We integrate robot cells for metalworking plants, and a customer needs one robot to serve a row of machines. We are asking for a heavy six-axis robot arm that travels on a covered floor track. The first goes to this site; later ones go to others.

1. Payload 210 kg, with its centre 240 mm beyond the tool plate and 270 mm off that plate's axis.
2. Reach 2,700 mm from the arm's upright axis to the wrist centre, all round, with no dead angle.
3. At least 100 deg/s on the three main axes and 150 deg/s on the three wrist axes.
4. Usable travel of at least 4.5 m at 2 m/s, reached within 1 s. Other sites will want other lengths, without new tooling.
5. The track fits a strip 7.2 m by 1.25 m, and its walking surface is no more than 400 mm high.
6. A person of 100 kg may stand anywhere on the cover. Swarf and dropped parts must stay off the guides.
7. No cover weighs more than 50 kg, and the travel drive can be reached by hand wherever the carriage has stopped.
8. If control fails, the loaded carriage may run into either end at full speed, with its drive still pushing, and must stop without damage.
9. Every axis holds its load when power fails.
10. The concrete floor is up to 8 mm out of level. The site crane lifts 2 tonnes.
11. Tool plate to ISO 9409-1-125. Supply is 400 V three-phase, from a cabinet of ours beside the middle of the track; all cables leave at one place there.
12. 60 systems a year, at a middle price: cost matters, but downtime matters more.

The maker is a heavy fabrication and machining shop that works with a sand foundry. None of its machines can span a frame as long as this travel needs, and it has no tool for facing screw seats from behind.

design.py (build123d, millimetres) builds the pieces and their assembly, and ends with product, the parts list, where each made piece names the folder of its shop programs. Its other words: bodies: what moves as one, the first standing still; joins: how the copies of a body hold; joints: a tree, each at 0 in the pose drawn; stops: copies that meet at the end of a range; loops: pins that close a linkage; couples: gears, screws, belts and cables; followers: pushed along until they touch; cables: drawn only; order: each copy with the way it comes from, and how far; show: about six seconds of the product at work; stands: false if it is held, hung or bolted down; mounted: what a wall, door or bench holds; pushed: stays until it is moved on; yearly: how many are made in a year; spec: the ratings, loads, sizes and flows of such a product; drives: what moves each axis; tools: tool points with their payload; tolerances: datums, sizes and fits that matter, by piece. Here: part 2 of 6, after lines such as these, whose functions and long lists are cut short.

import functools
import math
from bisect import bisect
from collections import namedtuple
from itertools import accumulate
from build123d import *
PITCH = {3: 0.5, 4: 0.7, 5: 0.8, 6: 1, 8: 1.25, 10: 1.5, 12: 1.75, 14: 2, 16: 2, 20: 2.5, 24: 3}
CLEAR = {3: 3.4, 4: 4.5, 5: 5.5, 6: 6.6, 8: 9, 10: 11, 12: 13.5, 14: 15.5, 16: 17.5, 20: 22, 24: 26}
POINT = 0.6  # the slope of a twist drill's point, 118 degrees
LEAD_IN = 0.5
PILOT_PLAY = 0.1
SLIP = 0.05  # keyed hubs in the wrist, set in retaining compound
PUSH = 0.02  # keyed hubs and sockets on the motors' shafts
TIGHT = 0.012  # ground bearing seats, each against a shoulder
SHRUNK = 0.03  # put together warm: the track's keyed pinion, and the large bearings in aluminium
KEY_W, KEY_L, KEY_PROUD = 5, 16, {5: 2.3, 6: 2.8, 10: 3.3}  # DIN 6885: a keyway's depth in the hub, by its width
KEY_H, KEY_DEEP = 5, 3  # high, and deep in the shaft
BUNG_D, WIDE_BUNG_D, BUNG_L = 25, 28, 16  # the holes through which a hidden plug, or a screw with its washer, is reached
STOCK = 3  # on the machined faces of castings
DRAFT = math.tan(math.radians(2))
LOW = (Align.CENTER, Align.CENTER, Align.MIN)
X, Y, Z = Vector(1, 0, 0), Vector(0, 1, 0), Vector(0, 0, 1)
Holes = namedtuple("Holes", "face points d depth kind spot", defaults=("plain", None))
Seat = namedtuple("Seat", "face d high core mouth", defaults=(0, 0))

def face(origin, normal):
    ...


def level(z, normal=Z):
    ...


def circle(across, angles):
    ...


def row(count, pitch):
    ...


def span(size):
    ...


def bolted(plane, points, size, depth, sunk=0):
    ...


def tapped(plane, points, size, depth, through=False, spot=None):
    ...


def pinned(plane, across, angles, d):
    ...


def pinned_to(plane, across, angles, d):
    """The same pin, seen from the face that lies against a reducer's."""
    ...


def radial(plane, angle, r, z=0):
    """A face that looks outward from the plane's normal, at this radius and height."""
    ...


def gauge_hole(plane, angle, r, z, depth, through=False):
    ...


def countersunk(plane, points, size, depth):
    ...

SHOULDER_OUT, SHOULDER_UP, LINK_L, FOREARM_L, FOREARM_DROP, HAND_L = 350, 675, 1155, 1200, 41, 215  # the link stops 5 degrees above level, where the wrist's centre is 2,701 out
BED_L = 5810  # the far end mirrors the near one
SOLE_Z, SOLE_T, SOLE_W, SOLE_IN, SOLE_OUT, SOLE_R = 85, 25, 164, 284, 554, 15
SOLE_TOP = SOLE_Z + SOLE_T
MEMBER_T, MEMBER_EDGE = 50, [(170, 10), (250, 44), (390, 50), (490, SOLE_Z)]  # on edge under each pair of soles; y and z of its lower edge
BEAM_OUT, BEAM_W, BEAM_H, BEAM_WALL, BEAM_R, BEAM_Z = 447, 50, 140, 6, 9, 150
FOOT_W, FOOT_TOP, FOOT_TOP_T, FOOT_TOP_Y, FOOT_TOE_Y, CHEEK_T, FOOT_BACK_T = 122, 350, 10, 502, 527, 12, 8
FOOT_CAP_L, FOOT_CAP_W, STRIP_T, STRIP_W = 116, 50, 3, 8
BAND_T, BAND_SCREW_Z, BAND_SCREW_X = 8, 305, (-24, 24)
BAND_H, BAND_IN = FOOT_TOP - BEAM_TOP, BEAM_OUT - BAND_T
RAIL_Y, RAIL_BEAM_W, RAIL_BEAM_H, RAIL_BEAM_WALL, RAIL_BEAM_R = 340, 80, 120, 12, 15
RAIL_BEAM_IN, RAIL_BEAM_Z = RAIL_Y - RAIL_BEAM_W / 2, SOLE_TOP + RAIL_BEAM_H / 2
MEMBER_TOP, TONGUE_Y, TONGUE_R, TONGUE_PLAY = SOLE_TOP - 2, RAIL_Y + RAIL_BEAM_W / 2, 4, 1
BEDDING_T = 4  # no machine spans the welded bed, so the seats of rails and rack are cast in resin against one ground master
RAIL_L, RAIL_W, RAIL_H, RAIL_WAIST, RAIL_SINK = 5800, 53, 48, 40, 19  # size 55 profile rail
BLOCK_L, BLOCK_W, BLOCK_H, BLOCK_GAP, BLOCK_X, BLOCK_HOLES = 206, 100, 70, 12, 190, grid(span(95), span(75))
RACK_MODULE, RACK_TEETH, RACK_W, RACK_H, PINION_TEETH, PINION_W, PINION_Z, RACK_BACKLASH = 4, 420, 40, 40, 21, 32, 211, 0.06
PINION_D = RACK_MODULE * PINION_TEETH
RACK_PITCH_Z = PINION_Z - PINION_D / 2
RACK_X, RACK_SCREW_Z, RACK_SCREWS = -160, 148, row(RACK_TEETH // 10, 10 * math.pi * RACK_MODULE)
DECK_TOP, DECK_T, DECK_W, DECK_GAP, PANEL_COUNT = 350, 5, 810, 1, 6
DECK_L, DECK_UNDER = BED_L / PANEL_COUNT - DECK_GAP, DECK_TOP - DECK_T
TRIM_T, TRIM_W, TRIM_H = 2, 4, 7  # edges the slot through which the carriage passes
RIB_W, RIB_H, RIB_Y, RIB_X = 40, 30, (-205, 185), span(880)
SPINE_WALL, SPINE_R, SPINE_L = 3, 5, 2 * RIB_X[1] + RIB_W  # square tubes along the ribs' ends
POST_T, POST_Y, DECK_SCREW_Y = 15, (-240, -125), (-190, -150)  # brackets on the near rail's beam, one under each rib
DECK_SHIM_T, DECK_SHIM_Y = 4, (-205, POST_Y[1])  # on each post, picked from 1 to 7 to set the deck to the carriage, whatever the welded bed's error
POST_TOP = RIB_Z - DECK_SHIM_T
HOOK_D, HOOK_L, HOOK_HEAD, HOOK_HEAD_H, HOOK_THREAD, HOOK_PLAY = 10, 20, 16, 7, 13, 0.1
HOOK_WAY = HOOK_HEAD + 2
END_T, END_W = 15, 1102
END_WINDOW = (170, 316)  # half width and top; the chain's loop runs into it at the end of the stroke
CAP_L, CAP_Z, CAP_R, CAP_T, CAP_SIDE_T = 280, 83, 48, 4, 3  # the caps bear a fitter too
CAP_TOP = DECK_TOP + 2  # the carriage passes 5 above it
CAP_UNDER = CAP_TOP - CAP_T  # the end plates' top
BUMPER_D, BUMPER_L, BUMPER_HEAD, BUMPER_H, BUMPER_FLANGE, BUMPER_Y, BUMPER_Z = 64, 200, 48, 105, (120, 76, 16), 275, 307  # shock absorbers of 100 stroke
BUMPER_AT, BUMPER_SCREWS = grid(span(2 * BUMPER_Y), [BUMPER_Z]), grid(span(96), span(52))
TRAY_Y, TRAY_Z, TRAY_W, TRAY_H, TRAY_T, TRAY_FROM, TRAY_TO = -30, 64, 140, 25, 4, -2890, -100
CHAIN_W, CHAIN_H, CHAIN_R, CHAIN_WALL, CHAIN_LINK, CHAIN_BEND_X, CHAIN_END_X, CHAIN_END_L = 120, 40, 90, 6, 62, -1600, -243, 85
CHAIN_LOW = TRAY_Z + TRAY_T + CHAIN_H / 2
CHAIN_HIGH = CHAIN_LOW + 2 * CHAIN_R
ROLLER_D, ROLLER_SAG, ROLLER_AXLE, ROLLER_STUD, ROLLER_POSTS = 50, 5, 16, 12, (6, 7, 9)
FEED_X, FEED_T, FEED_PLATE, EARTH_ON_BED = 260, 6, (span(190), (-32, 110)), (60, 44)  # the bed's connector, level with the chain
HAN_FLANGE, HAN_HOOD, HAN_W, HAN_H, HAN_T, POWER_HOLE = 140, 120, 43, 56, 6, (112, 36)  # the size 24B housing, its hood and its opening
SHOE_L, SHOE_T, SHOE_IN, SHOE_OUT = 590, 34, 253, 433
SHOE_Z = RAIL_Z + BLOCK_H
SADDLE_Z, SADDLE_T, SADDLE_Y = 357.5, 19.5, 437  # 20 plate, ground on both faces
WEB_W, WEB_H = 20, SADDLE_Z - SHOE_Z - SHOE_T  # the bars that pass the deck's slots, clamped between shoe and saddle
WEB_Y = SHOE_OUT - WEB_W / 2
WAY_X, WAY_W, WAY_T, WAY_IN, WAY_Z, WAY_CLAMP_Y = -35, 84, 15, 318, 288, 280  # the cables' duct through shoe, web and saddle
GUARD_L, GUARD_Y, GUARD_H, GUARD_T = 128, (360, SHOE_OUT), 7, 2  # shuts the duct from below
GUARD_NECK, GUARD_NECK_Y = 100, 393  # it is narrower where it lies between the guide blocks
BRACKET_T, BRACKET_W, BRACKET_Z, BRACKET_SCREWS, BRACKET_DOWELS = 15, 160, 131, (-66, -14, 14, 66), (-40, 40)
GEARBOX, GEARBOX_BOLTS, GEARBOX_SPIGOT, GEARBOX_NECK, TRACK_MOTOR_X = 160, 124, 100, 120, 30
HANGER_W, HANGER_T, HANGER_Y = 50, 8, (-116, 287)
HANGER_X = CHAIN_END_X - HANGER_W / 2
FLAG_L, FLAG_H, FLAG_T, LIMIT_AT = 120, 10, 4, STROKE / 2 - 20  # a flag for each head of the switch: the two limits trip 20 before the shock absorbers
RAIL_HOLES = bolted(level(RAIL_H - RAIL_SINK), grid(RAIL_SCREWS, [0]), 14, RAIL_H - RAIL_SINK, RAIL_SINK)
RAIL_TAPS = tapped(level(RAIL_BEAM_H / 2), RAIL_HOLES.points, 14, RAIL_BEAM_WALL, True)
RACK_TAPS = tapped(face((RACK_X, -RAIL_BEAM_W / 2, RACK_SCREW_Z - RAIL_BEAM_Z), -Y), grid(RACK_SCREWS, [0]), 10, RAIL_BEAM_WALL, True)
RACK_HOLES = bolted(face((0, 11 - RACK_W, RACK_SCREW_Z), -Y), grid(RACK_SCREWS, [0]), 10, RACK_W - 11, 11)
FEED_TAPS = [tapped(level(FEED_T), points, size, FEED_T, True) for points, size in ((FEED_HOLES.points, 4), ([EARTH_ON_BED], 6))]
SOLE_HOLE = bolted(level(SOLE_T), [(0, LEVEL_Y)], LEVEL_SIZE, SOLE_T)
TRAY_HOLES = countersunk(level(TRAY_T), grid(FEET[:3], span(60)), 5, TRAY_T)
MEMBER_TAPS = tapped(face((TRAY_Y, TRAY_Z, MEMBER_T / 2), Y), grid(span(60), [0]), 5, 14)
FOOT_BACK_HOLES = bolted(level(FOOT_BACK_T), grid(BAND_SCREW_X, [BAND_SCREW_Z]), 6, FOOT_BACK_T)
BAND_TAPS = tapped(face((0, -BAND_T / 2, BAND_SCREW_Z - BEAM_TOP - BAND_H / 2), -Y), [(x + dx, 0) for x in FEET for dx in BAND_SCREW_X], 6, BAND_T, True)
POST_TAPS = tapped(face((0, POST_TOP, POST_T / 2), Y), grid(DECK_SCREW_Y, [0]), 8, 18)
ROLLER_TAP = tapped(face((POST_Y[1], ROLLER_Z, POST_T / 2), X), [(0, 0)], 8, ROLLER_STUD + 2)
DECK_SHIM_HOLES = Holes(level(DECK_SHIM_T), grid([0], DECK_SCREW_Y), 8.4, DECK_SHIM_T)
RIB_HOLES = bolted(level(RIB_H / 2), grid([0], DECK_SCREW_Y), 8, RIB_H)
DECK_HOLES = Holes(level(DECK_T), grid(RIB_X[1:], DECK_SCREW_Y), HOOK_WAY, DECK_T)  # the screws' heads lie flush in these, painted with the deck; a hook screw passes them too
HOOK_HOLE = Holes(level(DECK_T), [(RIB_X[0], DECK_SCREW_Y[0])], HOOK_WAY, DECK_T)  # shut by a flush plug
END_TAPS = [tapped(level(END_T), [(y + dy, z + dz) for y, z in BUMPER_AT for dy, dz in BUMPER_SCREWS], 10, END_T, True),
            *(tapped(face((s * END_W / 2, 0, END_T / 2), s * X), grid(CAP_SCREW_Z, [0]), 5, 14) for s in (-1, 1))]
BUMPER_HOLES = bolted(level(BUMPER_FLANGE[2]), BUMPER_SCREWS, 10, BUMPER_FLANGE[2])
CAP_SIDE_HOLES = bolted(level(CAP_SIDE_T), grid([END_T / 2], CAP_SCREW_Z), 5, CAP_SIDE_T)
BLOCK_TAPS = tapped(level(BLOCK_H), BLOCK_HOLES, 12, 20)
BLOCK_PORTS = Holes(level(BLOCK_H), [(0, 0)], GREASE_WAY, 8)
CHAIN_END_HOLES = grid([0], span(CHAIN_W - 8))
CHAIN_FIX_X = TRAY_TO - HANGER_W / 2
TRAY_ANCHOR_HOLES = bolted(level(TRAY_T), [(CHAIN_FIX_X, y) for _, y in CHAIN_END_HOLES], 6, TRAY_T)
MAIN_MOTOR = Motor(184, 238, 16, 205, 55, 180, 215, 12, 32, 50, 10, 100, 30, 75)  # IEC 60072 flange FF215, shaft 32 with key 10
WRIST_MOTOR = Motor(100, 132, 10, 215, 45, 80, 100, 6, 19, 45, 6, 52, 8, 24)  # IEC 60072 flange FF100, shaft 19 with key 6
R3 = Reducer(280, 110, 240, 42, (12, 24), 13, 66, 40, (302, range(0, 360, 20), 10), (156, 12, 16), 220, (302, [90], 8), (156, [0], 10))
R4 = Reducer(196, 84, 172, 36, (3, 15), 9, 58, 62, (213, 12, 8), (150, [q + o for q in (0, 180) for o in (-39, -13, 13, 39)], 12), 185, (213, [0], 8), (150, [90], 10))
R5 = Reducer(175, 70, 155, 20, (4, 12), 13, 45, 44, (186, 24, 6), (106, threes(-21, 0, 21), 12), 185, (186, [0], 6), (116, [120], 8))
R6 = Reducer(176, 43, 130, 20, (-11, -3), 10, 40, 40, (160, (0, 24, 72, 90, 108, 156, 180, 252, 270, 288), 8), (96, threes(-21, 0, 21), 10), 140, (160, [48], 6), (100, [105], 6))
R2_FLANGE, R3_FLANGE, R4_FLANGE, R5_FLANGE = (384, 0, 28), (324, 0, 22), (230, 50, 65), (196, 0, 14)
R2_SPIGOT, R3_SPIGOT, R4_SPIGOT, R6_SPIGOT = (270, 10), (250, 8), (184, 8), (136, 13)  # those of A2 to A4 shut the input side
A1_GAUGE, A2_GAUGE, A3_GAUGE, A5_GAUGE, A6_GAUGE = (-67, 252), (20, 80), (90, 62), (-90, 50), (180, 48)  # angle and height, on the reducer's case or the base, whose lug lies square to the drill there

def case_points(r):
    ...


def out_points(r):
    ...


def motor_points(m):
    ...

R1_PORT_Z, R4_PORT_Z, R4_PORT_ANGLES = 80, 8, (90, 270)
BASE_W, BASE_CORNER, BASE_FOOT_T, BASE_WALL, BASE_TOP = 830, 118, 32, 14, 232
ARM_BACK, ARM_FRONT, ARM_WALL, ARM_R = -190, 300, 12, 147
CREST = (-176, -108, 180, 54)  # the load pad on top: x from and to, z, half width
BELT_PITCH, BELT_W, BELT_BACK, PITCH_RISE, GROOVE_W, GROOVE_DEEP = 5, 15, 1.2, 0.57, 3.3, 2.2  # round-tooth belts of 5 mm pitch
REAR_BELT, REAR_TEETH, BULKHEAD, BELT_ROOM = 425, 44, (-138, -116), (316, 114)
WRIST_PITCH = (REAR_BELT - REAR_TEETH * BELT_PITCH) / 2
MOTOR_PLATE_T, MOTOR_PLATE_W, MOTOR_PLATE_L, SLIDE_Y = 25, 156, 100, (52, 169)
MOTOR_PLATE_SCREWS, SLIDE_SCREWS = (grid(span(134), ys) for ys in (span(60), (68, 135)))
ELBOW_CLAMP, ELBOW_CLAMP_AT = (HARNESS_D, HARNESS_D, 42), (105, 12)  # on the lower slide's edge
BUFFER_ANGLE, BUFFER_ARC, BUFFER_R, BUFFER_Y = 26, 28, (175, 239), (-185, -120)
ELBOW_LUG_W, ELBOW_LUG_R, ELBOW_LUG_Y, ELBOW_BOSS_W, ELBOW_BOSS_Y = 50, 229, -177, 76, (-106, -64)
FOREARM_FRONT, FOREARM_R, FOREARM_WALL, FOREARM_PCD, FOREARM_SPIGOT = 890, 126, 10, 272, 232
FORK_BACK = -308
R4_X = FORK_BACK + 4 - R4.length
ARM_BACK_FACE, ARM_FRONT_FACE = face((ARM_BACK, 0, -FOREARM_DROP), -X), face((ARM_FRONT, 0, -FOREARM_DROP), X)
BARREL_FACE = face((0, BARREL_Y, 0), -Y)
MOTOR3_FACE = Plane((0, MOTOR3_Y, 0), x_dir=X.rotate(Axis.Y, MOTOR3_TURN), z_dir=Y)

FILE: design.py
BUFFER_FRAME = Plane((0, 0, 0), x_dir=X.rotate(Axis.Y, -BUFFER_ANGLE), z_dir=-Y)  # x runs out through the lug
BUFFER_FACE = Plane(BUFFER_FRAME.x_dir * BUFFER_R[1], x_dir=Y, z_dir=BUFFER_FRAME.x_dir)
BEARING_A4, BEARING_A5, BEARING_ROOT, BEARING_ROD = (60, 78, 10), (45, 58, 7), (40, 52, 7), (25, 37, 7)
BEARING_CROSS, BEARING_SWING, BEARING_NOSE = (15, 35, 11), (80, 125, 14), (25, 47, 12)
BEARING_INNER, BEARING_OUTER = (15, 24, 5), (30, 42, 7)
BEARING_A4_X = -135
# that bearing locates the A4 tube: its outer ring lies between a shoulder and a horseshoe plate, its inner between a shoulder and a circlip
KEEPER_D, KEEPER_BORE, KEEPER_MOUTH, KEEPER_T, BULKHEAD_HOLE = 104, 72, 68, 3, 74
CIRCLIP = (57, 2, 2.15, 5.8)  # DIN 471, 60: the groove across, the ring's thickness, the groove's width, the ring's width
KEEPER_FACE = ARM_BACK_FACE.offset(ARM_BACK - BEARING_A4_X)
KEEPER_HOLES = bolted(level(KEEPER_T), circle(92, (-22, 55, 125, 202)), 5, KEEPER_T)
KEEPER_TAPS = tapped(KEEPER_FACE, KEEPER_HOLES.points, 5, 12)
ARM_BACK_SEATS = [Seat(KEEPER_FACE, KEEPER_D + 2, STOCK + 1, BULKHEAD_HOLE - 6), Seat(KEEPER_FACE.offset(-BEARING_A4[2]), BEARING_A4[1] - SHRUNK, BEARING_A4[2] + 1, BULKHEAD_HOLE - 6, BEARING_A4[2]),
                  Seat(KEEPER_FACE.offset(BEARING_A4_X - BULKHEAD[1] - 2), BULKHEAD_HOLE, 12, BULKHEAD_HOLE - 6)]
ARM_FRONT_SEATS = [Seat(ARM_FRONT_FACE, 2 * ARM_R + 8, STOCK + 1, 216), Seat(ARM_FRONT_FACE.offset(-6), FOREARM_SPIGOT + PILOT_PLAY, 7, 216, 6)]
BARREL_SEATS = [Seat(BARREL_FACE, 344, STOCK + 1, R3_SPIGOT[0] - 8), Seat(BARREL_FACE.offset(-10), R3_SPIGOT[0] + PILOT_PLAY, 11, R3_SPIGOT[0] - 8, 10)]
MOTOR3_SEATS = [Seat(MOTOR3_FACE, 256, STOCK + 1, 120), Seat(MOTOR3_FACE.offset(-5), MAIN_MOTOR.spigot + PILOT_PLAY, 6, 120, 5)]
ARM_BACK_TAPS = tapped(ARM_BACK_FACE, [*MOTOR_PLATE_SCREWS, *((s * x, s * y) for s in (1, -1) for x, y in SLIDE_SCREWS)], 8, 20)
ARM_FRONT_TAPS = tapped(ARM_FRONT_FACE, circle(FOREARM_PCD, 12), 10, 26)
ARM_FRONT_PIN, BARREL_PIN = pinned(ARM_FRONT_FACE, FOREARM_PCD, [180], 8), pinned_to(BARREL_FACE, *R3.case_pins)
BARREL_TAPS = tapped(BARREL_FACE, case_points(R3), 10, 22)
MOTOR3_TAPS = tapped(MOTOR3_FACE, motor_points(MAIN_MOTOR), 12, 22)
ELBOW_BUFFER_HOLES = countersunk(level(0), [(-160, 9), (-134, -9)], 8, BUFFER_R[1] - ELBOW_LUG_R)
BUFFER_TAPS = tapped(BUFFER_FACE.offset(ELBOW_LUG_R - BUFFER_R[1]), ELBOW_BUFFER_HOLES.points, 8, 22)
PLUG_FACE = face((-152, 0, CREST[2] - 6), Z)
ARM_PLUG_TAP = tapped(PLUG_FACE, [(0, 0)], 16, 18, True, (26, 10))
# the screws lie in cast scallops; the shop has no back-spotfacer, so one turned groove gives all twelve their flat seats
FOREARM_FLANGE, SCALLOP_W, SCALLOP_L, SEAT_GROOVE = 22, 25, 130, (246, 6)
FOREARM_HOLES = bolted(level(ARM_FRONT + FOREARM_FLANGE), ARM_FRONT_TAPS.points, 10, FOREARM_FLANGE)
R4_SEAT = FOREARM_L + R4_X + R4_FLANGE[1]
FOREARM_TAPS = tapped(level(R4_SEAT), case_points(R4), 8, 20)
FOREARM_ACCESS = [Holes(radial(level(FOREARM_L + R4_X), angle, FOREARM_R, R4_PORT_Z), [(0, 0)], BUNG_D, 28) for angle in R4_PORT_ANGLES]
A4_GAUGE = (180, -318, -296)  # angle, and x on the forearm and on the fork: two pins in one bridge
FOREARM_PINS = [pinned(level(ARM_FRONT, -Z), FOREARM_PCD, [180], 8), pinned(level(R4_SEAT), *R4.case_pins), gauge_hole(level(FOREARM_L), A4_GAUGE[0], FOREARM_R + 1, A4_GAUGE[1], 7)]
MOTOR_PLATE_HOLES = bolted(level(MOTOR_PLATE_T), MOTOR_PLATE_SCREWS, 8, MOTOR_PLATE_T)
MOTOR_SEAT, SLIDE_SEAT = (Seat(face((0, y, -0.5), Z), WRIST_MOTOR.spigot + PILOT_PLAY, MOTOR_PLATE_T + 0.5, 0, MOTOR_PLATE_T + 0.5) for y in (0, WRIST_PITCH))
MOTOR_PLATE_TAPS, SLIDE_TAPS = (tapped(face((0, y, MOTOR_PLATE_T), Z), motor_points(WRIST_MOTOR), WRIST_MOTOR.screw, 18) for y in (0, WRIST_PITCH))
ELBOW_CLAMP_TAP = tapped(face((-MOTOR_PLATE_W / 2, *ELBOW_CLAMP_AT), -X), [(0, 0)], 8, 14)

# the wrist's drive: three shafts, one inside another. Turned pieces are steps (diameter, from, to), outside and inside
A4_TEETH, A5_TEETH, REAR_OD, REAR_FLANGE = (-168, -151), (-189, -172), REAR_TEETH * BELT_PITCH / math.pi - 2 * PITCH_RISE, 76
Tube = namedtuple("Tube", "d hole module")  # across, ground from end to end; the drawn bore; the module of its splines
A4_TUBE, A5_TUBE, A6_ROD_D = Tube(49.6, 43, 0.8), Tube(29.9, 25, 0.5), 15
# the tubes' ends are involute splines, centred on their ground tips, and greased where they slide; the flanks bear 3 MPa at the drives' peak
SPLINE_ANGLE, SPLINE_L, SPLINE_PLAY, SPLINE_FIT, RUN_OUT, NECK_R = 25, 40, 0.06, 0.04, 10, 5
A4_SPLINE_BORE, A5_SPLINE_BORE = (tube.d - 3.6 * tube.module for tube in (A4_TUBE, A5_TUBE))
HUB_END, MOTOR_BORE = -208, WRIST_MOTOR.shaft + PUSH
# each belt runs between a flange on the motor's pulley and one on the shaft's, so that a motor comes out with its pulley
A4_MOTOR_PULLEY, A5_MOTOR_PULLEY = (([(40, HUB_END, z0 - 2), (REAR_FLANGE, z0 - 2, z0), (REAR_OD, z0, z1)], [(MOTOR_BORE, HUB_END, z1)]) for z0, z1 in (A4_TEETH, A5_TEETH))
PULLEY_TAP = tapped(face((0, 20, HUB_END + 8), Y), [(0, 0)], 6, 12, True)
A4_PULLEY = ([(REAR_OD, *A4_TEETH), (REAR_FLANGE, A4_TEETH[1], -149), (65, -149, BEARING_A4_X), (BEARING_A4[0] + TIGHT, BEARING_A4_X, -75)],
             [(BEARING_A5[1] - TIGHT, A4_TEETH[0], -161), (55, -161, -158), (51, -158, -108), (A4_SPLINE_BORE, -108, -75)])
CIRCLIP_X = BEARING_A4_X + BEARING_A4[2]
A5_PULLEY = ([(REAR_OD, *A5_TEETH), (REAR_FLANGE, A5_TEETH[1], -170), (49, -170, A4_TEETH[0]), (BEARING_A5[0] + TIGHT, A4_TEETH[0], -159), (42, -159, -110)],
             [(36, A5_TEETH[0], -141), (A5_SPLINE_BORE, -141, -110)])
COUPLING = ([(32, HUB_END, -144)], [(MOTOR_BORE, HUB_END, -169), (A6_ROD_D + SLIP, -169, -144)])  # it slides on the motor's key as the forearm warms
BEVEL_X = -225
# each long shaft is fast at one end only: the A4 tube slides in the reducer, the A5 tube in its pulley, by 0.4 as the forearm warms
A4_ENDS, A5_ENDS, A6_ENDS = (-106, FOREARM_L + R4_X + 4), (-140, FOREARM_L + BEVEL_X - 48), (-168, FOREARM_L + BEVEL_X - 16)
KEY_FROM_END = 13
# ball bearings in the tubes raise the whirling speeds to 13,000 (A6), 16,700 (A5) and 7,500 rpm (A4); the shafts run at 5,500 at most
INNER_STEADY_X, OUTER_STEADY_X = (200, 570), (380,)
STEADY_SLEEVE_T, STEADY_LIP, STEADY_BEAD = 0.6, 1, {BEARING_INNER: 0.3, BEARING_OUTER: 0.5}  # a rubber cup bonded over each of them, between its lip and a bead, and squeezed to 0.5: it takes up the scatter of the drawn bore, and damps
SHIM_T = 3  # behind the second gear of each mitre pair, picked to set its backlash
SMALL_BEVEL, LARGE_BEVEL = (2, 20, 9), (2.5, 28, 12)  # module, teeth, face width

# ------------------------------------------------------------------ wrist, about its centre; z is A5
FORK_R, CHEEK_IN, CHEEK_FLOOR, CHEEK_OUT, CHEEK_RIM, WAIST, WAIST_X = 122, 68, 84, 112, 9, 76, -112
UPPER_R, LOWER_R, CHEEK_COVER_T, COVER_ROOM = 108, 86, 8, 5  # the upper cheek is a little fuller, to hold a catalogue reducer
RISE = {1: 18, -1: 0}  # the upper cheek holds the A5 reducer: its floor, belt and rim lie further out
DOME_R, DOME_H, DOME_EDGE, DOME_ROOM = 90, 25, 12, (160, 17)  # on the upper cover
WEDGE_X, WEDGE_H = (60, -138), 36  # on the lower one: it rises from the first x to the second
FORK_ROOT = [(FORK_R - 1, FORK_BACK - STOCK), (FORK_R, -290), (FORK_R - 2, -245), (108, -212), (84, -188), (48, -170)]
FORK_HOLLOW, FORK_HOLLOW_H = [(106, FORK_BACK + 36 + STOCK), (106, -247), (97, -220), (76, -199), (42, -185)], 106
BEVEL_ROOM, CARTRIDGE_D, CARTRIDGE_PCD = 84, 78, 92
CHEEK_BELT, BELT_Z, PULLEY_TEETH, PULLEY_Z = 665, 105, 40, 90
IDLER_D, IDLER_AT, IDLER_THROW, IDLER_STUD = 32, (-150, 11), 1.5, 20  # on each belt's back; its eccentric stud sets the tension
PULLEY_D = BELT_PITCH * PULLEY_TEETH / math.pi
R5_SEAT = 90
R5_Z = R5_SEAT + R5_FLANGE[2]
SWING_TOP, SWING_LOW, SWING_RING, NOSE_X = R5_Z - R5.length, -62, 95, 150
SWING_RING_TOP = CHEEK_IN - 5
SWING_CORE, SWING_BOSS = 117, 148  # the lower cheek's bearing takes up to 13 kN of the wrist's tilt, and bears 31; its shoulder is a low boss
FLANGE_T = HAND_L - NOSE_X - R6.length
CROSS_SEAT = BEARING_CROSS[1] - TIGHT
# a lip seal in each cartridge, in the trunnion and in the lid keeps the grease from the belts; each runs on a ground seat
CROSS_SEAL, LID_SEAL, CROSS_SEAL_Z = (20, 30, 7), (15, 30, 7), 68
CARTRIDGE = ([(CARTRIDGE_D - PILOT_PLAY, 53, CHEEK_FLOOR), (106, CHEEK_FLOOR, PULLEY_Z)], [(CROSS_SEAT, 53, 64), (CROSS_SEAL[1], 64, 79), (CROSS_SEAT, 79, PULLEY_Z)])
TRUNNION = ([(50 - PILOT_PLAY, 43, -SWING_LOW), (BEARING_SWING[0] + TIGHT, -SWING_LOW, CHEEK_FLOOR), (88, CHEEK_FLOOR, PULLEY_Z)], [(CROSS_SEAT, 43, 54), (CROSS_SEAL[1], 54, 79), (CROSS_SEAT, 79, PULLEY_Z)])
SHAFT_D, SHAFT_END = BEARING_CROSS[0], 115
SHANK = SHAFT_D + TIGHT
LID_BEARING_Z, LID_TOP, LID_BOSS = R5_Z - 3, R5_Z + 4, 46
LID_SEAL_Z = LID_BEARING_Z + BEARING_CROSS[2] + 1
LID_END = LID_SEAL_Z + LID_SEAL[2] + 1
LID = ([(R5.carrier, LID_BEARING_Z, R5_Z), (R5_FLANGE[0], R5_Z, LID_TOP), (LID_BOSS, LID_TOP, LID_END)],
       [(CROSS_SEAT, LID_BEARING_Z, LID_SEAL_Z - 1), (LID_SEAL[1], LID_SEAL_Z - 1, LID_END)])  # it shuts the A5 reducer's grease in, and carries the pulley's bearing
INPUT_TEETH, INPUT_END = [BELT_Z + RISE[1] + z for z in span(BELT_W + 2)], LID_END + 22
INPUT_PULLEY = ([(PULLEY_D - 2 * PITCH_RISE, *INPUT_TEETH), (30, INPUT_TEETH[1], INPUT_END)],
                [(LID_BOSS + 4, INPUT_TEETH[0], LID_END + 1), (SHAFT_D + SLIP, LID_END + 1, INPUT_END)])  # hollow over the lid's boss; the other pulley's flanges guide the belt
SPACER = ([(21, 40 + SHIM_T, 53)], [(SHAFT_D + 0.1, 40 + SHIM_T, 53)])
A5_SHAFT, A6_SHAFT, MID_SHAFT = (([(SHANK, start, collar + up), (CROSS_SEAL[0], collar + up, 79 + up), (SHANK, 79 + up, SHAFT_END + up)], []) for start, collar, up in ((28, 64, RISE[1]), (16, 64, 0), (16, 54, 0)))
# ISO 9409-1-125: 160 h8 outside, 80 H7 recess, eleven M10 and one 10 H7 on a 125 circle
TOOL_PCD, TOOL_RECESS = 125, 80
TOOL_FLANGE = ([(60 - PILOT_PLAY, -FLANGE_T - 3, -FLANGE_T), (160, -FLANGE_T, 0)], [(TOOL_RECESS, -8, 0)])
TOOL_TAPS = tapped(level(0), circle(TOOL_PCD, range(30, 360, 30)), 10, 14)
TOOL_PIN = Holes(level(0), circle(TOOL_PCD, [0]), 10, 12, "ream")
TOOL_BACK_HOLES = [tapped(level(-FLANGE_T, -Z), out_points(R6), 10, 13), pinned_to(level(-FLANGE_T, -Z), *R6.out_pins),
                   gauge_hole(level(NOSE_X - HAND_L), A6_GAUGE[0], TOOL_FLANGE[0][1][0] / 2 + 0.5, A6_GAUGE[1], 6)]
LID_HOLES = bolted(level(LID_TOP), case_points(R5), R5.case[2], LID_TOP - R5_Z)
# grease plugs, one to fill and one to vent or drain
LID_PLUGS = tapped(level(LID_TOP), circle(140, (90, 270)), 8, LID_TOP - LID_BEARING_Z, True)
FORK_PLUGS = [tapped(radial(face((-255, 0, 0), X), angle, FORK_R), [(0, 0)], 8, 17, True) for angle in (0, 180)]
SWING_PLUGS = [tapped(radial(level(-12), angle, 57), [(0, 0)], 8, 36, True) for angle in (90, 270)]
CARTRIDGE_HOLES = bolted(level(PULLEY_Z), circle(CARTRIDGE_PCD, 4), 6, PULLEY_Z - CHEEK_FLOOR)
TRUNNION_HOLES = bolted(level(PULLEY_Z - 7), circle(64, 6), 6, PULLEY_Z - 7 + SWING_LOW, 7)
FORK_BACK_FACE = face((FORK_BACK, 0, 0), -X)
FORK_BACK_SEATS = [Seat(FORK_BACK_FACE, 2 * FORK_R + 8, STOCK + 1, BEVEL_ROOM), Seat(FORK_BACK_FACE.offset(-4), R4.carrier + PILOT_PLAY, 5, BEVEL_ROOM, 4)]
FORK_PINS = pinned_to(FORK_BACK_SEATS[1].face, *R4.out_pins)
FORK_GAUGE = gauge_hole(face((0, 0, 0), X), A4_GAUGE[0], FORK_R + 1, A4_GAUGE[2], 10)
FORK_HOLES = Holes(face((FORK_BACK + 36, 0, 0), X), out_points(R4), CLEAR[12], 32, spot=(WIDE_BUNG_D, 100))
FORK_PLUGS_X = -204  # plugs shut these screws' way into the bevels' room
IDLER_HOLE = bolted(level(24), [(IDLER_THROW, 0)], 6, 24, 8)
SWING_TOP_SEATS = [Seat(level(SWING_RING_TOP), 2 * SWING_RING + 4, STOCK + 2, R5.body - 4), Seat(level(SWING_TOP + 4), R5.body + 4, SWING_RING_TOP - SWING_TOP - 4, R5.carrier - 16),
                   Seat(level(SWING_TOP), R5.carrier + PILOT_PLAY, 4, 0, 4)]
SWING_BORE_DEEP, NOSE_THROAT = 50, 44  # the trunnion's bore runs on past its bevel; the other bevel goes in through the throat
SWING_LOW_SEATS = [Seat(level(SWING_LOW, -Z), 112, STOCK + 1, 44), Seat(level(SWING_LOW + SWING_BORE_DEEP, -Z), 50, SWING_BORE_DEEP + 2, 44, SWING_BORE_DEEP)]
NOSE_FACE = face((NOSE_X, 0, 0), X)
NOSE_DEEP = R6_SPIGOT[1] + 1
NOSE_SEATS = [Seat(NOSE_FACE, R6.body + 8, STOCK + 1, R6_SPIGOT[0] - 10), Seat(NOSE_FACE.offset(-NOSE_DEEP), R6_SPIGOT[0] + PILOT_PLAY, NOSE_DEEP + 1, 86, NOSE_DEEP),
              Seat(face((28, 0, 0), X), BEARING_NOSE[1] - TIGHT, 20, 38), Seat(face((24, 0, 0), X), NOSE_THROAT, 5, 38)]
SWING_TOP_TAPS = tapped(level(SWING_TOP), out_points(R5), 12, 26)
SWING_TOP_PINS, NOSE_PINS = pinned_to(level(SWING_TOP), *R5.out_pins), pinned_to(NOSE_FACE, *R6.case_pins)
SWING_GAUGE = gauge_hole(level(R5_Z, -Z), A5_GAUGE[0], SWING_RING + 1, A5_GAUGE[1], 8, True)
SWING_LOW_TAPS = tapped(level(SWING_LOW, -Z), TRUNNION_HOLES.points, 6, 16)
NOSE_HOLES = Holes(face((NOSE_X - 11, 0, 0), -X), case_points(R6), CLEAR[8], 11, spot=(17, 16))


# ================================================================== features and forms
def drill(*patterns):
    """Holes, in the part that is being built; a blind thread has its core hole three pitches deeper."""
    cutters = []
    for h in patterns:
        r, over = h.d / 2, h.spot[0] / 2 if h.spot else 0
        foot = [(core_size(h.d) / 2, z) for z in (-h.depth - 3 * PITCH[h.d], -h.depth)] if h.kind == "tap" else [(0.1, -h.depth - POINT * (r - 0.1))] if h.kind == "point" else []
        head = [(r, r - over), (over, 0)] if h.kind == "cone" else [(r, 0), (over, 0), (over, h.spot[1])] if h.spot else [(r, 0)]
        cutter = revolved(closed([*foot, (r, -h.depth), *head]))
        cutters += [place * cutter for place in places(h)]
    if cutters:
        add(cutters, mode=Mode.SUBTRACT)


def core_size(size):
    return round(size - PITCH[size] - 0.01, 1)


def places(holes, frame=Location()):
    return [frame * holes.face.location * Pos(x, y) for x, y in holes.points]


def machine(*seats):
    for s in seats:
        with Locations(s.face):
            Cylinder(s.d / 2, s.high, align=LOW, mode=Mode.SUBTRACT)
        if s.mouth:
            add(revolved(closed([(s.d / 2 - LEAD_IN, s.mouth - 2 * LEAD_IN), (s.d / 2 + 2 * LEAD_IN, s.mouth + LEAD_IN)]), s.face), mode=Mode.SUBTRACT)


def rod(d, z0, z1, mode=Mode.ADD, on=Plane.XY):
    with Locations(on.offset(z0)):
        Cylinder(d / 2, z1 - z0, align=LOW, mode=mode)


def pilot(d, z0, z1, on=Plane.XY):
    """A rod with a lead-in at each end."""
    add(revolved(closed([(d / 2 - 1, z0), (d / 2, z0 + 1), (d / 2, z1 - 1), (d / 2 - 1, z1)]), on))


def bore(d, z0, z1, on=Plane.XY):
    rod(d, z0, z1, Mode.SUBTRACT, on)


def block(xs, ys, zs, mode=Mode.ADD):
    with Locations((min(xs), min(ys), min(zs))):
        Box(abs(xs[1] - xs[0]), abs(ys[1] - ys[0]), abs(zs[1] - zs[0]), align=Align.MIN, mode=mode)


def revolved(points, on=Plane.XY, angle=360):
    """The outline (radius, height) turned about the plane's normal."""
    with BuildPart() as body:
        with BuildSketch(Plane(on.origin, x_dir=on.x_dir, z_dir=-on.y_dir)):
            Polygon(*points, align=None)
        revolve(axis=Axis(on.origin, on.z_dir), revolution_arc=angle)
    return body.part


def closed(points):
    return [(0, points[0][1]), *points, (0, points[-1][1])]


def peg(d, z0, z1, on=Plane.XY):
    """A round boss or core with draft, d across at z0."""
    return revolved(closed([(d / 2, z0), (d / 2 - abs(z1 - z0) * DRAFT, z1)]), on)


def contour(steps, side=1):
    """(radius, z) along turned steps, outside (1) or inside (-1); every edge that stands out has a lead-in."""
    points = []
    for k, (d, z0, z1) in enumerate(steps):
        r = d / 2
        points += [(r - side * LEAD_IN, z0), (r, z0 + LEAD_IN)] if k == 0 or side * steps[k - 1][0] < side * d else [(r, z0)]
        points += [(r, z1 - LEAD_IN), (r - side * LEAD_IN, z1)] if k == len(steps) - 1 or side * steps[k + 1][0] < side * d else [(r, z1)]
    return points


def turned(outside, inside):
    out, hole = contour(outside), contour(inside, -1)
    if inside and inside[0][1] > outside[0][1]:  # a recess in the upper face
        return revolved([(0, out[0][1]), *out, *hole[:1:-1], (inside[0][0] / 2, inside[0][1]), (0, inside[0][1])])
    return revolved(out + hole[::-1] if inside else closed(out))


def keyway(d, z0, z1, width=KEY_W, side=1):
    """Broached through a hub, toward +x or -x."""
    block((0, side * (d / 2 + KEY_PROUD[width])), (-width / 2, width / 2), (z0, z1), Mode.SUBTRACT)


def keyseats(d, heights):
    """Milled into a shaft, toward +x."""
    with BuildSketch(Plane((d / 2 - KEY_DEEP, 0, 0), x_dir=Z, z_dir=X)) as slots:
        with Locations(*((z, 0) for z in heights)):
            SlotOverall(KEY_L, KEY_W)
    extrude(slots.sketch, 2 * KEY_DEEP, mode=Mode.SUBTRACT)


def spline_teeth(tube):
    return round(tube.d / tube.module) - 2


def spline(tube, radii, play=0):
    """The corners of a tube's teeth, between two radii; a tooth lies toward +x."""
    teeth, alpha = spline_teeth(tube), math.radians(SPLINE_ANGLE)
    pitch = tube.module * teeth / 2
    flank = [(r, (math.pi * tube.module / 2 - play) / (2 * pitch) + math.tan(alpha) - alpha - math.tan(a := math.acos(pitch * math.cos(alpha) / r)) + a) for r in radii]
    tooth = [(r, -half) for r, half in flank] + flank[::-1]
    return [(r * math.cos(t), r * math.sin(t)) for k in range(teeth) for r, half in tooth for t in [2 * math.pi * k / teeth + half]]


def hub_spline(tube):
    return spline(tube, (tube.d / 2 - 1.8 * tube.module - 0.02, (tube.d + SPLINE_FIT) / 2))


def splined_bore(tube, z0, z1):
    """Broached through a hub."""
    bore(tube.d - 3.6 * tube.module, z0, z1)
    add(prism(outline(hub_spline(tube)), level(z0), z1 - z0), mode=Mode.SUBTRACT)


def outline(points):
    """A polygon whose corners (x, y, radius) may be rounded."""
    with BuildSketch() as shape:
        Polygon(*(p[:2] for p in points), align=None)
        for x, y, r in (p for p in points if len(p) > 2):
            fillet(shape.vertices().sort_by_distance((x, y, 0))[0], r)
    return shape.sketch


def plate(points, thickness, *holes):
    with BuildPart() as flat:
        extrude(outline(points), thickness, dir=Z)
        drill(*holes)
    return flat.part


def oblong(xs, ys, r=0):
    return [(x, y, r) if r else (x, y) for x, y in ((xs[0], ys[0]), (xs[1], ys[0]), (xs[1], ys[1]), (xs[0], ys[1]))]


def oval(x, y0, y1, z0, z1, n, mid):
    """A full oval across X at x: y0 to y1 wide at height mid, z0 to z1 high; n: 2 an ellipse, 6 nearly square. Both halves have draft from mid."""
    y, half, edges = (y0 + y1) / 2, (y1 - y0) / 2, []
    for high in (z1 - mid, z0 - mid):
        lean = 1.5 * DRAFT * abs(high) * (n > 2)
        turns = [k * math.pi / 400 for k in range(401)]
        rise = [abs(math.sin(t)) ** (2 / n) if 0 < k < 400 else 0 for k, t in enumerate(turns)]
        fine = [Vector(x, y + (half - lean * r) * math.copysign(abs(math.cos(t)) ** (2 / n), math.cos(t)), mid + high * r) for t, r in zip(turns, rise)]
        run = [0, *accumulate((b - a).length for a, b in zip(fine, fine[1:]))]
        spots = [(bisect(run, s := run[-1] * k / 16) - 1, s) for k in range(1, 16)]
        points = [fine[0], *(fine[i] + (fine[i + 1] - fine[i]) * ((s - run[i]) / (run[i + 1] - run[i])) for i, s in spots), fine[-1]]
        ways = [Vector(0, -lean, way * high).normalized() * (run[-1] / 16) for way in (1, -1)]
        edges.append(Edge.make_spline(points, ways, parameters=list(range(17)), scale=False))
    return Wire(edges)


def even(rows, count=12):
    """Rows at even steps, on curves that pass through the given ones and never overshoot them."""
    steps = [b[0] - a[0] for a, b in zip(rows, rows[1:])]
    rates = [[(v - u) / h for u, v in zip(a, b)] for a, b, h in zip(rows, rows[1:], steps)]
    slopes = [rates[0], *([2 * p * q / (p + q) if p * q > 0 else 0 for p, q in zip(a, b)] for a, b in zip(rates, rates[1:])), rates[-1]]
    out = []
    for i in range(count):
        s, k = i * sum(steps) / (count - 1), 0
        while k < len(steps) - 1 and s > steps[k]:
            s, k = s - steps[k], k + 1
        t, h = s / steps[k], steps[k]
        out.append([(1 + 2 * t) * (1 - t) ** 2 * a + t * (1 - t) ** 2 * h * p + t * t * (3 - 2 * t) * b + t * t * (t - 1) * h * q for a, b, p, q in zip(rows[k], rows[k + 1], slopes[k], slopes[k + 1])])
    return [rows[0], *out[1:-1], rows[-1]]


def body(rows, at, ruled=False):
    """A solid through rows (x, y0, y1, z0, z1, n) in the plane at; it parts at z = 0. Skins are smooth, cores run straight from row to row."""
    return Solid.make_loft([at * oval(*r, 0) for r in (rows if ruled else even(rows))], ruled)


def prism(shape, on, length, lean=0):
    with BuildPart() as solid:
        extrude(on * shape, length, dir=on.z_dir, taper=lean)
    return solid.part


def tooth_gaps(module, teeth, backlash, z0, z1):
    """The gaps of a spur gear, 20 degrees, that leave a tooth toward +x."""
    pitch, alpha = module * teeth / 2, math.radians(20)
    base, root, tip = pitch * math.cos(alpha), pitch - 1.25 * module, pitch + 1.2 * module
    start = max(base, pitch - 0.85 * module)

    def half(r):
        return (math.pi * module / 2 + backlash) / (2 * pitch) - math.tan(alpha) + alpha + math.tan(a := math.acos(min(base / r, 1))) - a

    def at(r, angle):
        return r * math.cos(angle), r * math.sin(angle)

    foot = half(start) - 0.3 * module / root
    with BuildPart() as gap:
        with BuildSketch(Plane.XY.offset(z0)):
            with BuildLine():
                for s in (-1, 1):
                    Spline(*(at(r, s * half(r)) for r in (start + (tip - start) * k / 4 for k in range(5))))
                    ThreePointArc(at(start, s * half(start)), at(root + 0.13 * module, s * (half(start) - 0.09 * module / root)), at(root, s * foot))
                Line(at(root, -foot), at(root, foot))
                Line(at(tip, -half(tip)), at(tip, half(tip)))
            make_face()
        extrude(amount=z1 - z0, dir=Z)
    add([Rot(0, 0, 360 * (k + 0.5) / teeth) * gap.part for k in range(teeth)], mode=Mode.SUBTRACT)

# ================================================================== the bed
TRAY_NOTCH = [TRAY_Y + y for y in span(TRAY_W + 16)]
MEMBER = [*((-y, z) for y, z in MEMBER_EDGE[::-1]), *MEMBER_EDGE, (TONGUE_Y, SOLE_Z, TONGUE_R), (TONGUE_Y, MEMBER_TOP), (TRAY_NOTCH[1], MEMBER_TOP), (TRAY_NOTCH[1], TRAY_Z, 8),
          (TRAY_NOTCH[0], TRAY_Z, 8), (TRAY_NOTCH[0], MEMBER_TOP), (-TONGUE_Y, MEMBER_TOP), (-TONGUE_Y, SOLE_Z, TONGUE_R)]
SLOT_X, SLOT_END = (MEMBER_T + TONGUE_PLAY) / 2, TONGUE_Y + TONGUE_R
SOLE = [(SOLE_W / 2, SOLE_IN, SOLE_R), (SOLE_W / 2, SOLE_OUT, SOLE_R), (-SOLE_W / 2, SOLE_OUT, SOLE_R), (-SOLE_W / 2, SOLE_IN, SOLE_R),
        (-SLOT_X, SOLE_IN), (-SLOT_X, SLOT_END, TONGUE_R), (SLOT_X, SLOT_END, TONGUE_R), (SLOT_X, SOLE_IN)]
FOOT_CHEEK = [(RAIL_Y + RAIL_BEAM_W / 2, SOLE_TOP), (FOOT_TOE_Y, SOLE_TOP), (FOOT_TOP_Y, FOOT_TOP - FOOT_TOP_T), (BEAM_OUT, FOOT_TOP - FOOT_TOP_T), (BEAM_OUT, BEAM_Z), (RAIL_Y + RAIL_BEAM_W / 2, BEAM_Z)]
FOOT_BACK = oblong(span(FOOT_W - 2 * CHEEK_T), (SOLE_TOP, FOOT_TOP - FOOT_TOP_T))
FOOT_ROOF = [(-FOOT_W / 2, BEAM_OUT), (FOOT_W / 2, BEAM_OUT), (FOOT_W / 2, FOOT_TOP_Y, 6), (-FOOT_W / 2, FOOT_TOP_Y, 6)]
FOOT_CAP = oblong(span(FOOT_CAP_L), (0, FOOT_CAP_W), 2)
POST_FOOT = [RAIL_BEAM_Z + z for z in span(RAIL_BEAM_H - 2 * RAIL_BEAM_R)]
POST = [(-RAIL_BEAM_IN, POST_FOOT[0]), (POST_Y[0], POST_FOOT[0], 20), (POST_Y[1], 195, 10), (POST_Y[1], POST_TOP), (POST_Y[0], POST_TOP), (POST_Y[0], 265, 20), (-RAIL_BEAM_IN, POST_FOOT[1])]
END_PLATE = [(-END_W / 2, SOLE_Z), (-END_WINDOW[0], SOLE_Z), (-END_WINDOW[0], END_WINDOW[1], 20), (*END_WINDOW, 20), (END_WINDOW[0], SOLE_Z), (END_W / 2, SOLE_Z), (END_W / 2, CAP_UNDER), (-END_W / 2, CAP_UNDER)]
CAP_SIDE = [(0, CAP_Z), (CAP_L, CAP_Z, 6), (CAP_L, CAP_TOP, CAP_R + CAP_T), (0, CAP_TOP)]
DECK = oblong(span(DECK_L), span(DECK_W))
TRIM = [(0, 0), (TRIM_T - TRIM_W, 0), (TRIM_T - TRIM_W, TRIM_T), (TRIM_T, TRIM_T), (TRIM_T, TRIM_T - TRIM_H), (0, TRIM_T - TRIM_H)]
TRAY = [(-TRAY_W / 2, 0), (TRAY_W / 2, 0), (TRAY_W / 2, TRAY_H), (TRAY_W / 2 - TRAY_T, TRAY_H), (TRAY_W / 2 - TRAY_T, TRAY_T), (TRAY_T - TRAY_W / 2, TRAY_T), (TRAY_T - TRAY_W / 2, TRAY_H), (-TRAY_W / 2, TRAY_H)]


def make_cross_member():
    return plate(MEMBER, MEMBER_T, MEMBER_TAPS)


def make_sole():
    return plate(SOLE, SOLE_T, SOLE_HOLE)


def make_foot_cheek():
    return plate(FOOT_CHEEK, CHEEK_T)


def make_foot_back():
    return plate(FOOT_BACK, FOOT_BACK_T, FOOT_BACK_HOLES)


def make_foot_top():
    return plate(FOOT_ROOF, FOOT_TOP_T)


def make_foot_cap():
    return plate(FOOT_CAP, STRIP_T)


def make_deck_post():
    return plate(POST, POST_T, POST_TAPS, ROLLER_TAP)


def make_deck_rib():
    with BuildPart() as rib:
        block(span(RIB_W), RIB_Y, span(RIB_H))
        drill(RIB_HOLES)
    return rib.part


def hook_slot(wide, side):
    """It opens toward +x or -x."""
    with BuildSketch() as slot:
        with Locations((side * RIB_W / 2, DECK_SCREW_Y[0])):
            SlotCenterToCenter(RIB_W, wide)
    return slot.sketch

def make_hook_rib(side=-1):
    with BuildPart() as rib:
        block(span(RIB_W), RIB_Y, span(RIB_H))
        extrude(hook_slot(HOOK_D + 1, side), RIB_H, both=True, mode=Mode.SUBTRACT)
        extrude(level(HOOK_L - HOOK_PLAY - RIB_H / 2) * hook_slot(HOOK_WAY, side), RIB_H, dir=Z, mode=Mode.SUBTRACT)
    return rib.part


def make_hook_screw():
    top = HOOK_L + HOOK_HEAD_H
    with BuildPart() as screw:
        rod(8, -HOOK_THREAD, 0)
        rod(HOOK_D, 0, HOOK_L)
        rod(HOOK_HEAD, HOOK_L, top)
        hexagon(5, top - 4, top, Mode.SUBTRACT)
    return screw.part


def make_deck_shim():
    return plate(oblong(span(POST_T + 10), DECK_SHIM_Y), DECK_SHIM_T, DECK_SHIM_HOLES)


def make_deck_plug():
    return turned([(HOOK_WAY + 0.4, 0, DECK_T)], [])


ROLLER_ZS = [TRAY_Y - POST_Y[1] + y for y in span(CHAIN_W + 2)]


def make_roller_axle():
    with BuildPart() as axle:
        rod(8, -ROLLER_STUD, 0)
        hexagon(ROLLER_AXLE + 1, 0, ROLLER_ZS[0] - 0.2)
        rod(ROLLER_AXLE - 4, ROLLER_ZS[0] - 0.2, ROLLER_ZS[1] - 2.8)
        rod(ROLLER_AXLE, ROLLER_ZS[1] - 2.8, ROLLER_ZS[1])
    return axle.part


def make_chain_roller():
    return turned([(ROLLER_D, *ROLLER_ZS)], [(ROLLER_AXLE - 3.9, ROLLER_ZS[0], ROLLER_ZS[1] - 3), (ROLLER_AXLE + 2, ROLLER_ZS[1] - 3, ROLLER_ZS[1])])


def make_deck_panel():
    return plate(DECK, DECK_T, DECK_HOLES, HOOK_HOLE)


def make_reference_flag():
    return length_of(oblong(span(FLAG_T), span(FLAG_H)), span(FLAG_L))


def make_feed_plate():
    with BuildPart() as mount:
        add(plate(oblong(*FEED_PLATE, 10), FEED_T, *FEED_TAPS))
        extrude(outline(oblong(*map(span, POWER_HOLE), 2)), FEED_T, dir=Z, mode=Mode.SUBTRACT)
    return mount.part


def make_end_plate():
    with BuildPart() as end:
        add(plate(END_PLATE, END_T, *END_TAPS))
        drill(Holes(level(END_T), BUMPER_AT, BUMPER_D + 2, END_T))
    return end.part


def make_cap_side():
    return plate(CAP_SIDE, CAP_SIDE_T, CAP_SIDE_HOLES)


def make_cap_hood():
    with BuildPart() as hood:
        with BuildSketch(Plane.XZ):
            add(outline([(0, CAP_Z + 6), (CAP_L, CAP_Z + 6), (CAP_L, CAP_TOP, CAP_R + CAP_T), (0, CAP_TOP)]))
            add(outline([(0, 0), (CAP_L - CAP_T, 0), (CAP_L - CAP_T, CAP_UNDER, CAP_R), (0, CAP_UNDER)]), mode=Mode.SUBTRACT)
        extrude(amount=END_W / 2, both=True)
    return hood.part


def box_beam(wide, high, wall, r, *holes, length=BED_L):
    with BuildPart() as beam:
        with BuildSketch(Plane.YZ):
            RectangleRounded(wide, high, r)
            RectangleRounded(wide - 2 * wall, high - 2 * wall, r - wall, mode=Mode.SUBTRACT)
        extrude(amount=length / 2, both=True)
        drill(*holes)
    return beam.part


def make_side_beam():
    return box_beam(BEAM_W, BEAM_H, BEAM_WALL, BEAM_R)


def make_rail_beam():
    return box_beam(RAIL_BEAM_W, RAIL_BEAM_H, RAIL_BEAM_WALL, RAIL_BEAM_R, RAIL_TAPS)


def make_rack_beam():
    return box_beam(RAIL_BEAM_W, RAIL_BEAM_H, RAIL_BEAM_WALL, RAIL_BEAM_R, RAIL_TAPS, RACK_TAPS)


def length_of(section, xs, *holes):
    with BuildPart() as bar:
        with BuildSketch(Plane.YZ.offset(xs[0])):
            Polygon(*section, align=None)
        extrude(amount=xs[1] - xs[0], dir=X)
        drill(*holes)
    return bar.part


def make_side_band():
    return length_of(oblong(span(BAND_T), span(BAND_H)), span(BED_L), BAND_TAPS)


def make_edge_strip():
    return length_of(oblong(span(STRIP_W), span(STRIP_T)), span(BED_L))


def make_deck_trim():
    return length_of(TRIM, span(DECK_L))


def make_deck_spine():
    return box_beam(RIB_H, RIB_H, SPINE_WALL, SPINE_R, length=SPINE_L)


def make_chain_tray():
    return length_of(TRAY, (TRAY_FROM, TRAY_TO), TRAY_HOLES, TRAY_ANCHOR_HOLES)


def rail_section(play):
    w, waist = RAIL_W / 2 + play, RAIL_WAIST / 2 + play
    half = [(w, 0), (w, 16 + play), (waist, 22), (waist, 31), (w, 37 - play), (w, RAIL_H - 3), (w - 3, RAIL_H + play)]
    return half + [(-y, z) for y, z in half[::-1]]


def make_rail_bedding():
    return length_of(oblong(span(RAIL_W + 4), (-BEDDING_T, 0)), span(RAIL_L), bolted(level(0), RAIL_HOLES.points, 14, BEDDING_T))


def make_rack_bedding():
    zs = (RACK_PITCH_Z + RACK_MODULE - RACK_H, RACK_PITCH_Z - 1.25 * RACK_MODULE)
    return length_of(oblong((0, BEDDING_T), zs), span(RACK_TEETH * math.pi * RACK_MODULE), bolted(face((0, 0, RACK_SCREW_Z), -Y), RACK_HOLES.points, 10, BEDDING_T))


def make_guide_rail():
    return length_of(rail_section(0), span(RAIL_L), RAIL_HOLES)


def make_guide_block():
    with BuildPart() as runner:
        block(span(BLOCK_L - 44), span(BLOCK_W), (BLOCK_GAP, BLOCK_H))
        block(span(BLOCK_L), span(BLOCK_W - 3), (BLOCK_GAP, BLOCK_H - 2))  # end caps with wipers
        add(length_of(rail_section(0.03), span(BLOCK_L)), mode=Mode.SUBTRACT)
        drill(BLOCK_TAPS, BLOCK_PORTS)
    return runner.part


def make_rack():
    m, lean = RACK_MODULE, math.tan(math.radians(20))
    p, half, foot = math.pi * m, math.pi * m / 4 - RACK_BACKLASH / 2, RACK_PITCH_Z + m - RACK_H
    tooth = [(-half - 1.25 * m * lean, -1.25 * m), (-half + m * lean, m), (half - m * lean, m), (half + 1.25 * m * lean, -1.25 * m)]
    teeth = [(x + dx, RACK_PITCH_Z + dz) for x in row(RACK_TEETH, p) for dx, dz in tooth]
    with BuildPart() as rack:
        extrude(Face(Wire.make_polygon([(x, 0, z) for x, z in [(teeth[0][0], foot), *teeth, (teeth[-1][0], foot)]])), RACK_W, dir=-Y)
        drill(RACK_HOLES)
    return rack.part


def make_track_pinion():
    with BuildPart() as pinion:
        rod(PINION_D + 2 * RACK_MODULE, 0, PINION_W)
        tooth_gaps(RACK_MODULE, PINION_TEETH, RACK_BACKLASH, 0, PINION_W)
        bore(MAIN_MOTOR.shaft - SHRUNK, 0, RACK_W)
        keyway(MAIN_MOTOR.shaft, 0, RACK_W, MAIN_MOTOR.key)
    return pinion.part


def make_bumper():
    """Its flange lies on the end plate's outside; the head points to -z, drawn out."""
    wide, high, thick = BUMPER_FLANGE
    tip = -END_T - BUMPER_H
    with BuildPart() as bumper:
        add(plate(oblong(span(wide), span(high), 8), thick, BUMPER_HOLES))
        rod(BUMPER_D, -END_T, BUMPER_L)
        rod(20, tip + 4, -END_T)
        rod(BUMPER_HEAD, tip, tip + 4)
    return bumper.part


CHAIN_END_TOP = SHOE_Z - HANGER_T
CHAIN_TAPS = tapped(face((HANGER_X, 0, CHAIN_END_TOP), Z), CHAIN_END_HOLES, 6, 16)
CHAIN_HOLES = bolted(face((CHAIN_FIX_X, 0, CHAIN_LOW - 4), Z), CHAIN_END_HOLES, 6, CHAIN_H / 2 - 4, CHAIN_H / 2 + 4)


def chain_run(z, start, end, top, *holes):
    """Links between two side bands, and the bracket at their end, which reaches up to `top`."""
    inside = (span(CHAIN_W - 2 * CHAIN_WALL), (z - CHAIN_H / 2 + 4, z + CHAIN_H / 2 - 4))
    with BuildPart() as chain:
        block((start, end - HANGER_W - 2), span(CHAIN_W), (z - CHAIN_H / 2, z + CHAIN_H / 2))
        block((end - HANGER_W - 2, end), span(CHAIN_W + 8), (z - CHAIN_H / 2, top))
        block((start, end - HANGER_W - 2), *inside, Mode.SUBTRACT)
        block((start, end), span(CHAIN_W - 18), inside[1], Mode.SUBTRACT)
        for x in range(start + 18, int(end) - 112, CHAIN_LINK):  # open between the cross bars
            block((x, x + CHAIN_LINK - 18), inside[0], (z - CHAIN_H / 2, z + CHAIN_H / 2), Mode.SUBTRACT)
        drill(*holes)
    return chain.part


def make_cable_chain():
    return chain_run(CHAIN_LOW, CHAIN_BEND_X, CHAIN_FIX_X + HANGER_W / 2, CHAIN_LOW + CHAIN_H / 2, CHAIN_HOLES)


def make_chain_end():
    return chain_run(CHAIN_HIGH, CHAIN_END_X - CHAIN_END_L, CHAIN_END_X, CHAIN_END_TOP, CHAIN_TAPS)


# ================================================================== the carriage
SHOE = oblong(span(SHOE_L), (SHOE_IN, SHOE_OUT))
WAY_XS = [WAY_X + x for x in span(WAY_W)]
DUCT, SHOE_DUCT = (oblong(WAY_XS, (y, WEB_Y + WAY_T / 2), 5) for y in (WEB_Y - WAY_T / 2, WAY_IN))
SADDLE_EDGE = [(SHOE_L / 2, -SADDLE_Y), (BASE_W / 2, BASE_CORNER - BASE_W / 2 - 6), (BASE_W / 2, BASE_W / 2 - BASE_CORNER + 6), (SHOE_L / 2, SADDLE_Y)]
SADDLE = [*SADDLE_EDGE, *((-x, -y) for x, y in SADDLE_EDGE)]
BRACKET = oblong(span(BRACKET_W), (BRACKET_Z - PINION_Z, SHOE_Z + SHOE_T - PINION_Z), 6)
BRACKET_SEAT = Seat(level(-1), GEARBOX_SPIGOT + 0.03, BRACKET_T + 1, GEARBOX_SPIGOT - 4)
HANGER = oblong(span(HANGER_W), HANGER_Y, 6)
WEB = oblong(span(SHOE_L), (SHOE_OUT - WEB_W, SHOE_OUT))
GUARD_EDGE = [(GUARD_NECK / 2, GUARD_Y[0]), (GUARD_NECK / 2, GUARD_NECK_Y, 7), (GUARD_L / 2, GUARD_NECK_Y), (GUARD_L / 2, GUARD_Y[1])]
GUARD = [(WAY_X + s * x, *rest) for s in (1, -1) for x, *rest in GUARD_EDGE[::s]]


def with_duct(piece, duct=DUCT):
    with BuildPart() as ducted:
        add(piece)
        extrude(outline(duct), SHOE_T, dir=Z, mode=Mode.SUBTRACT)
    return ducted.part
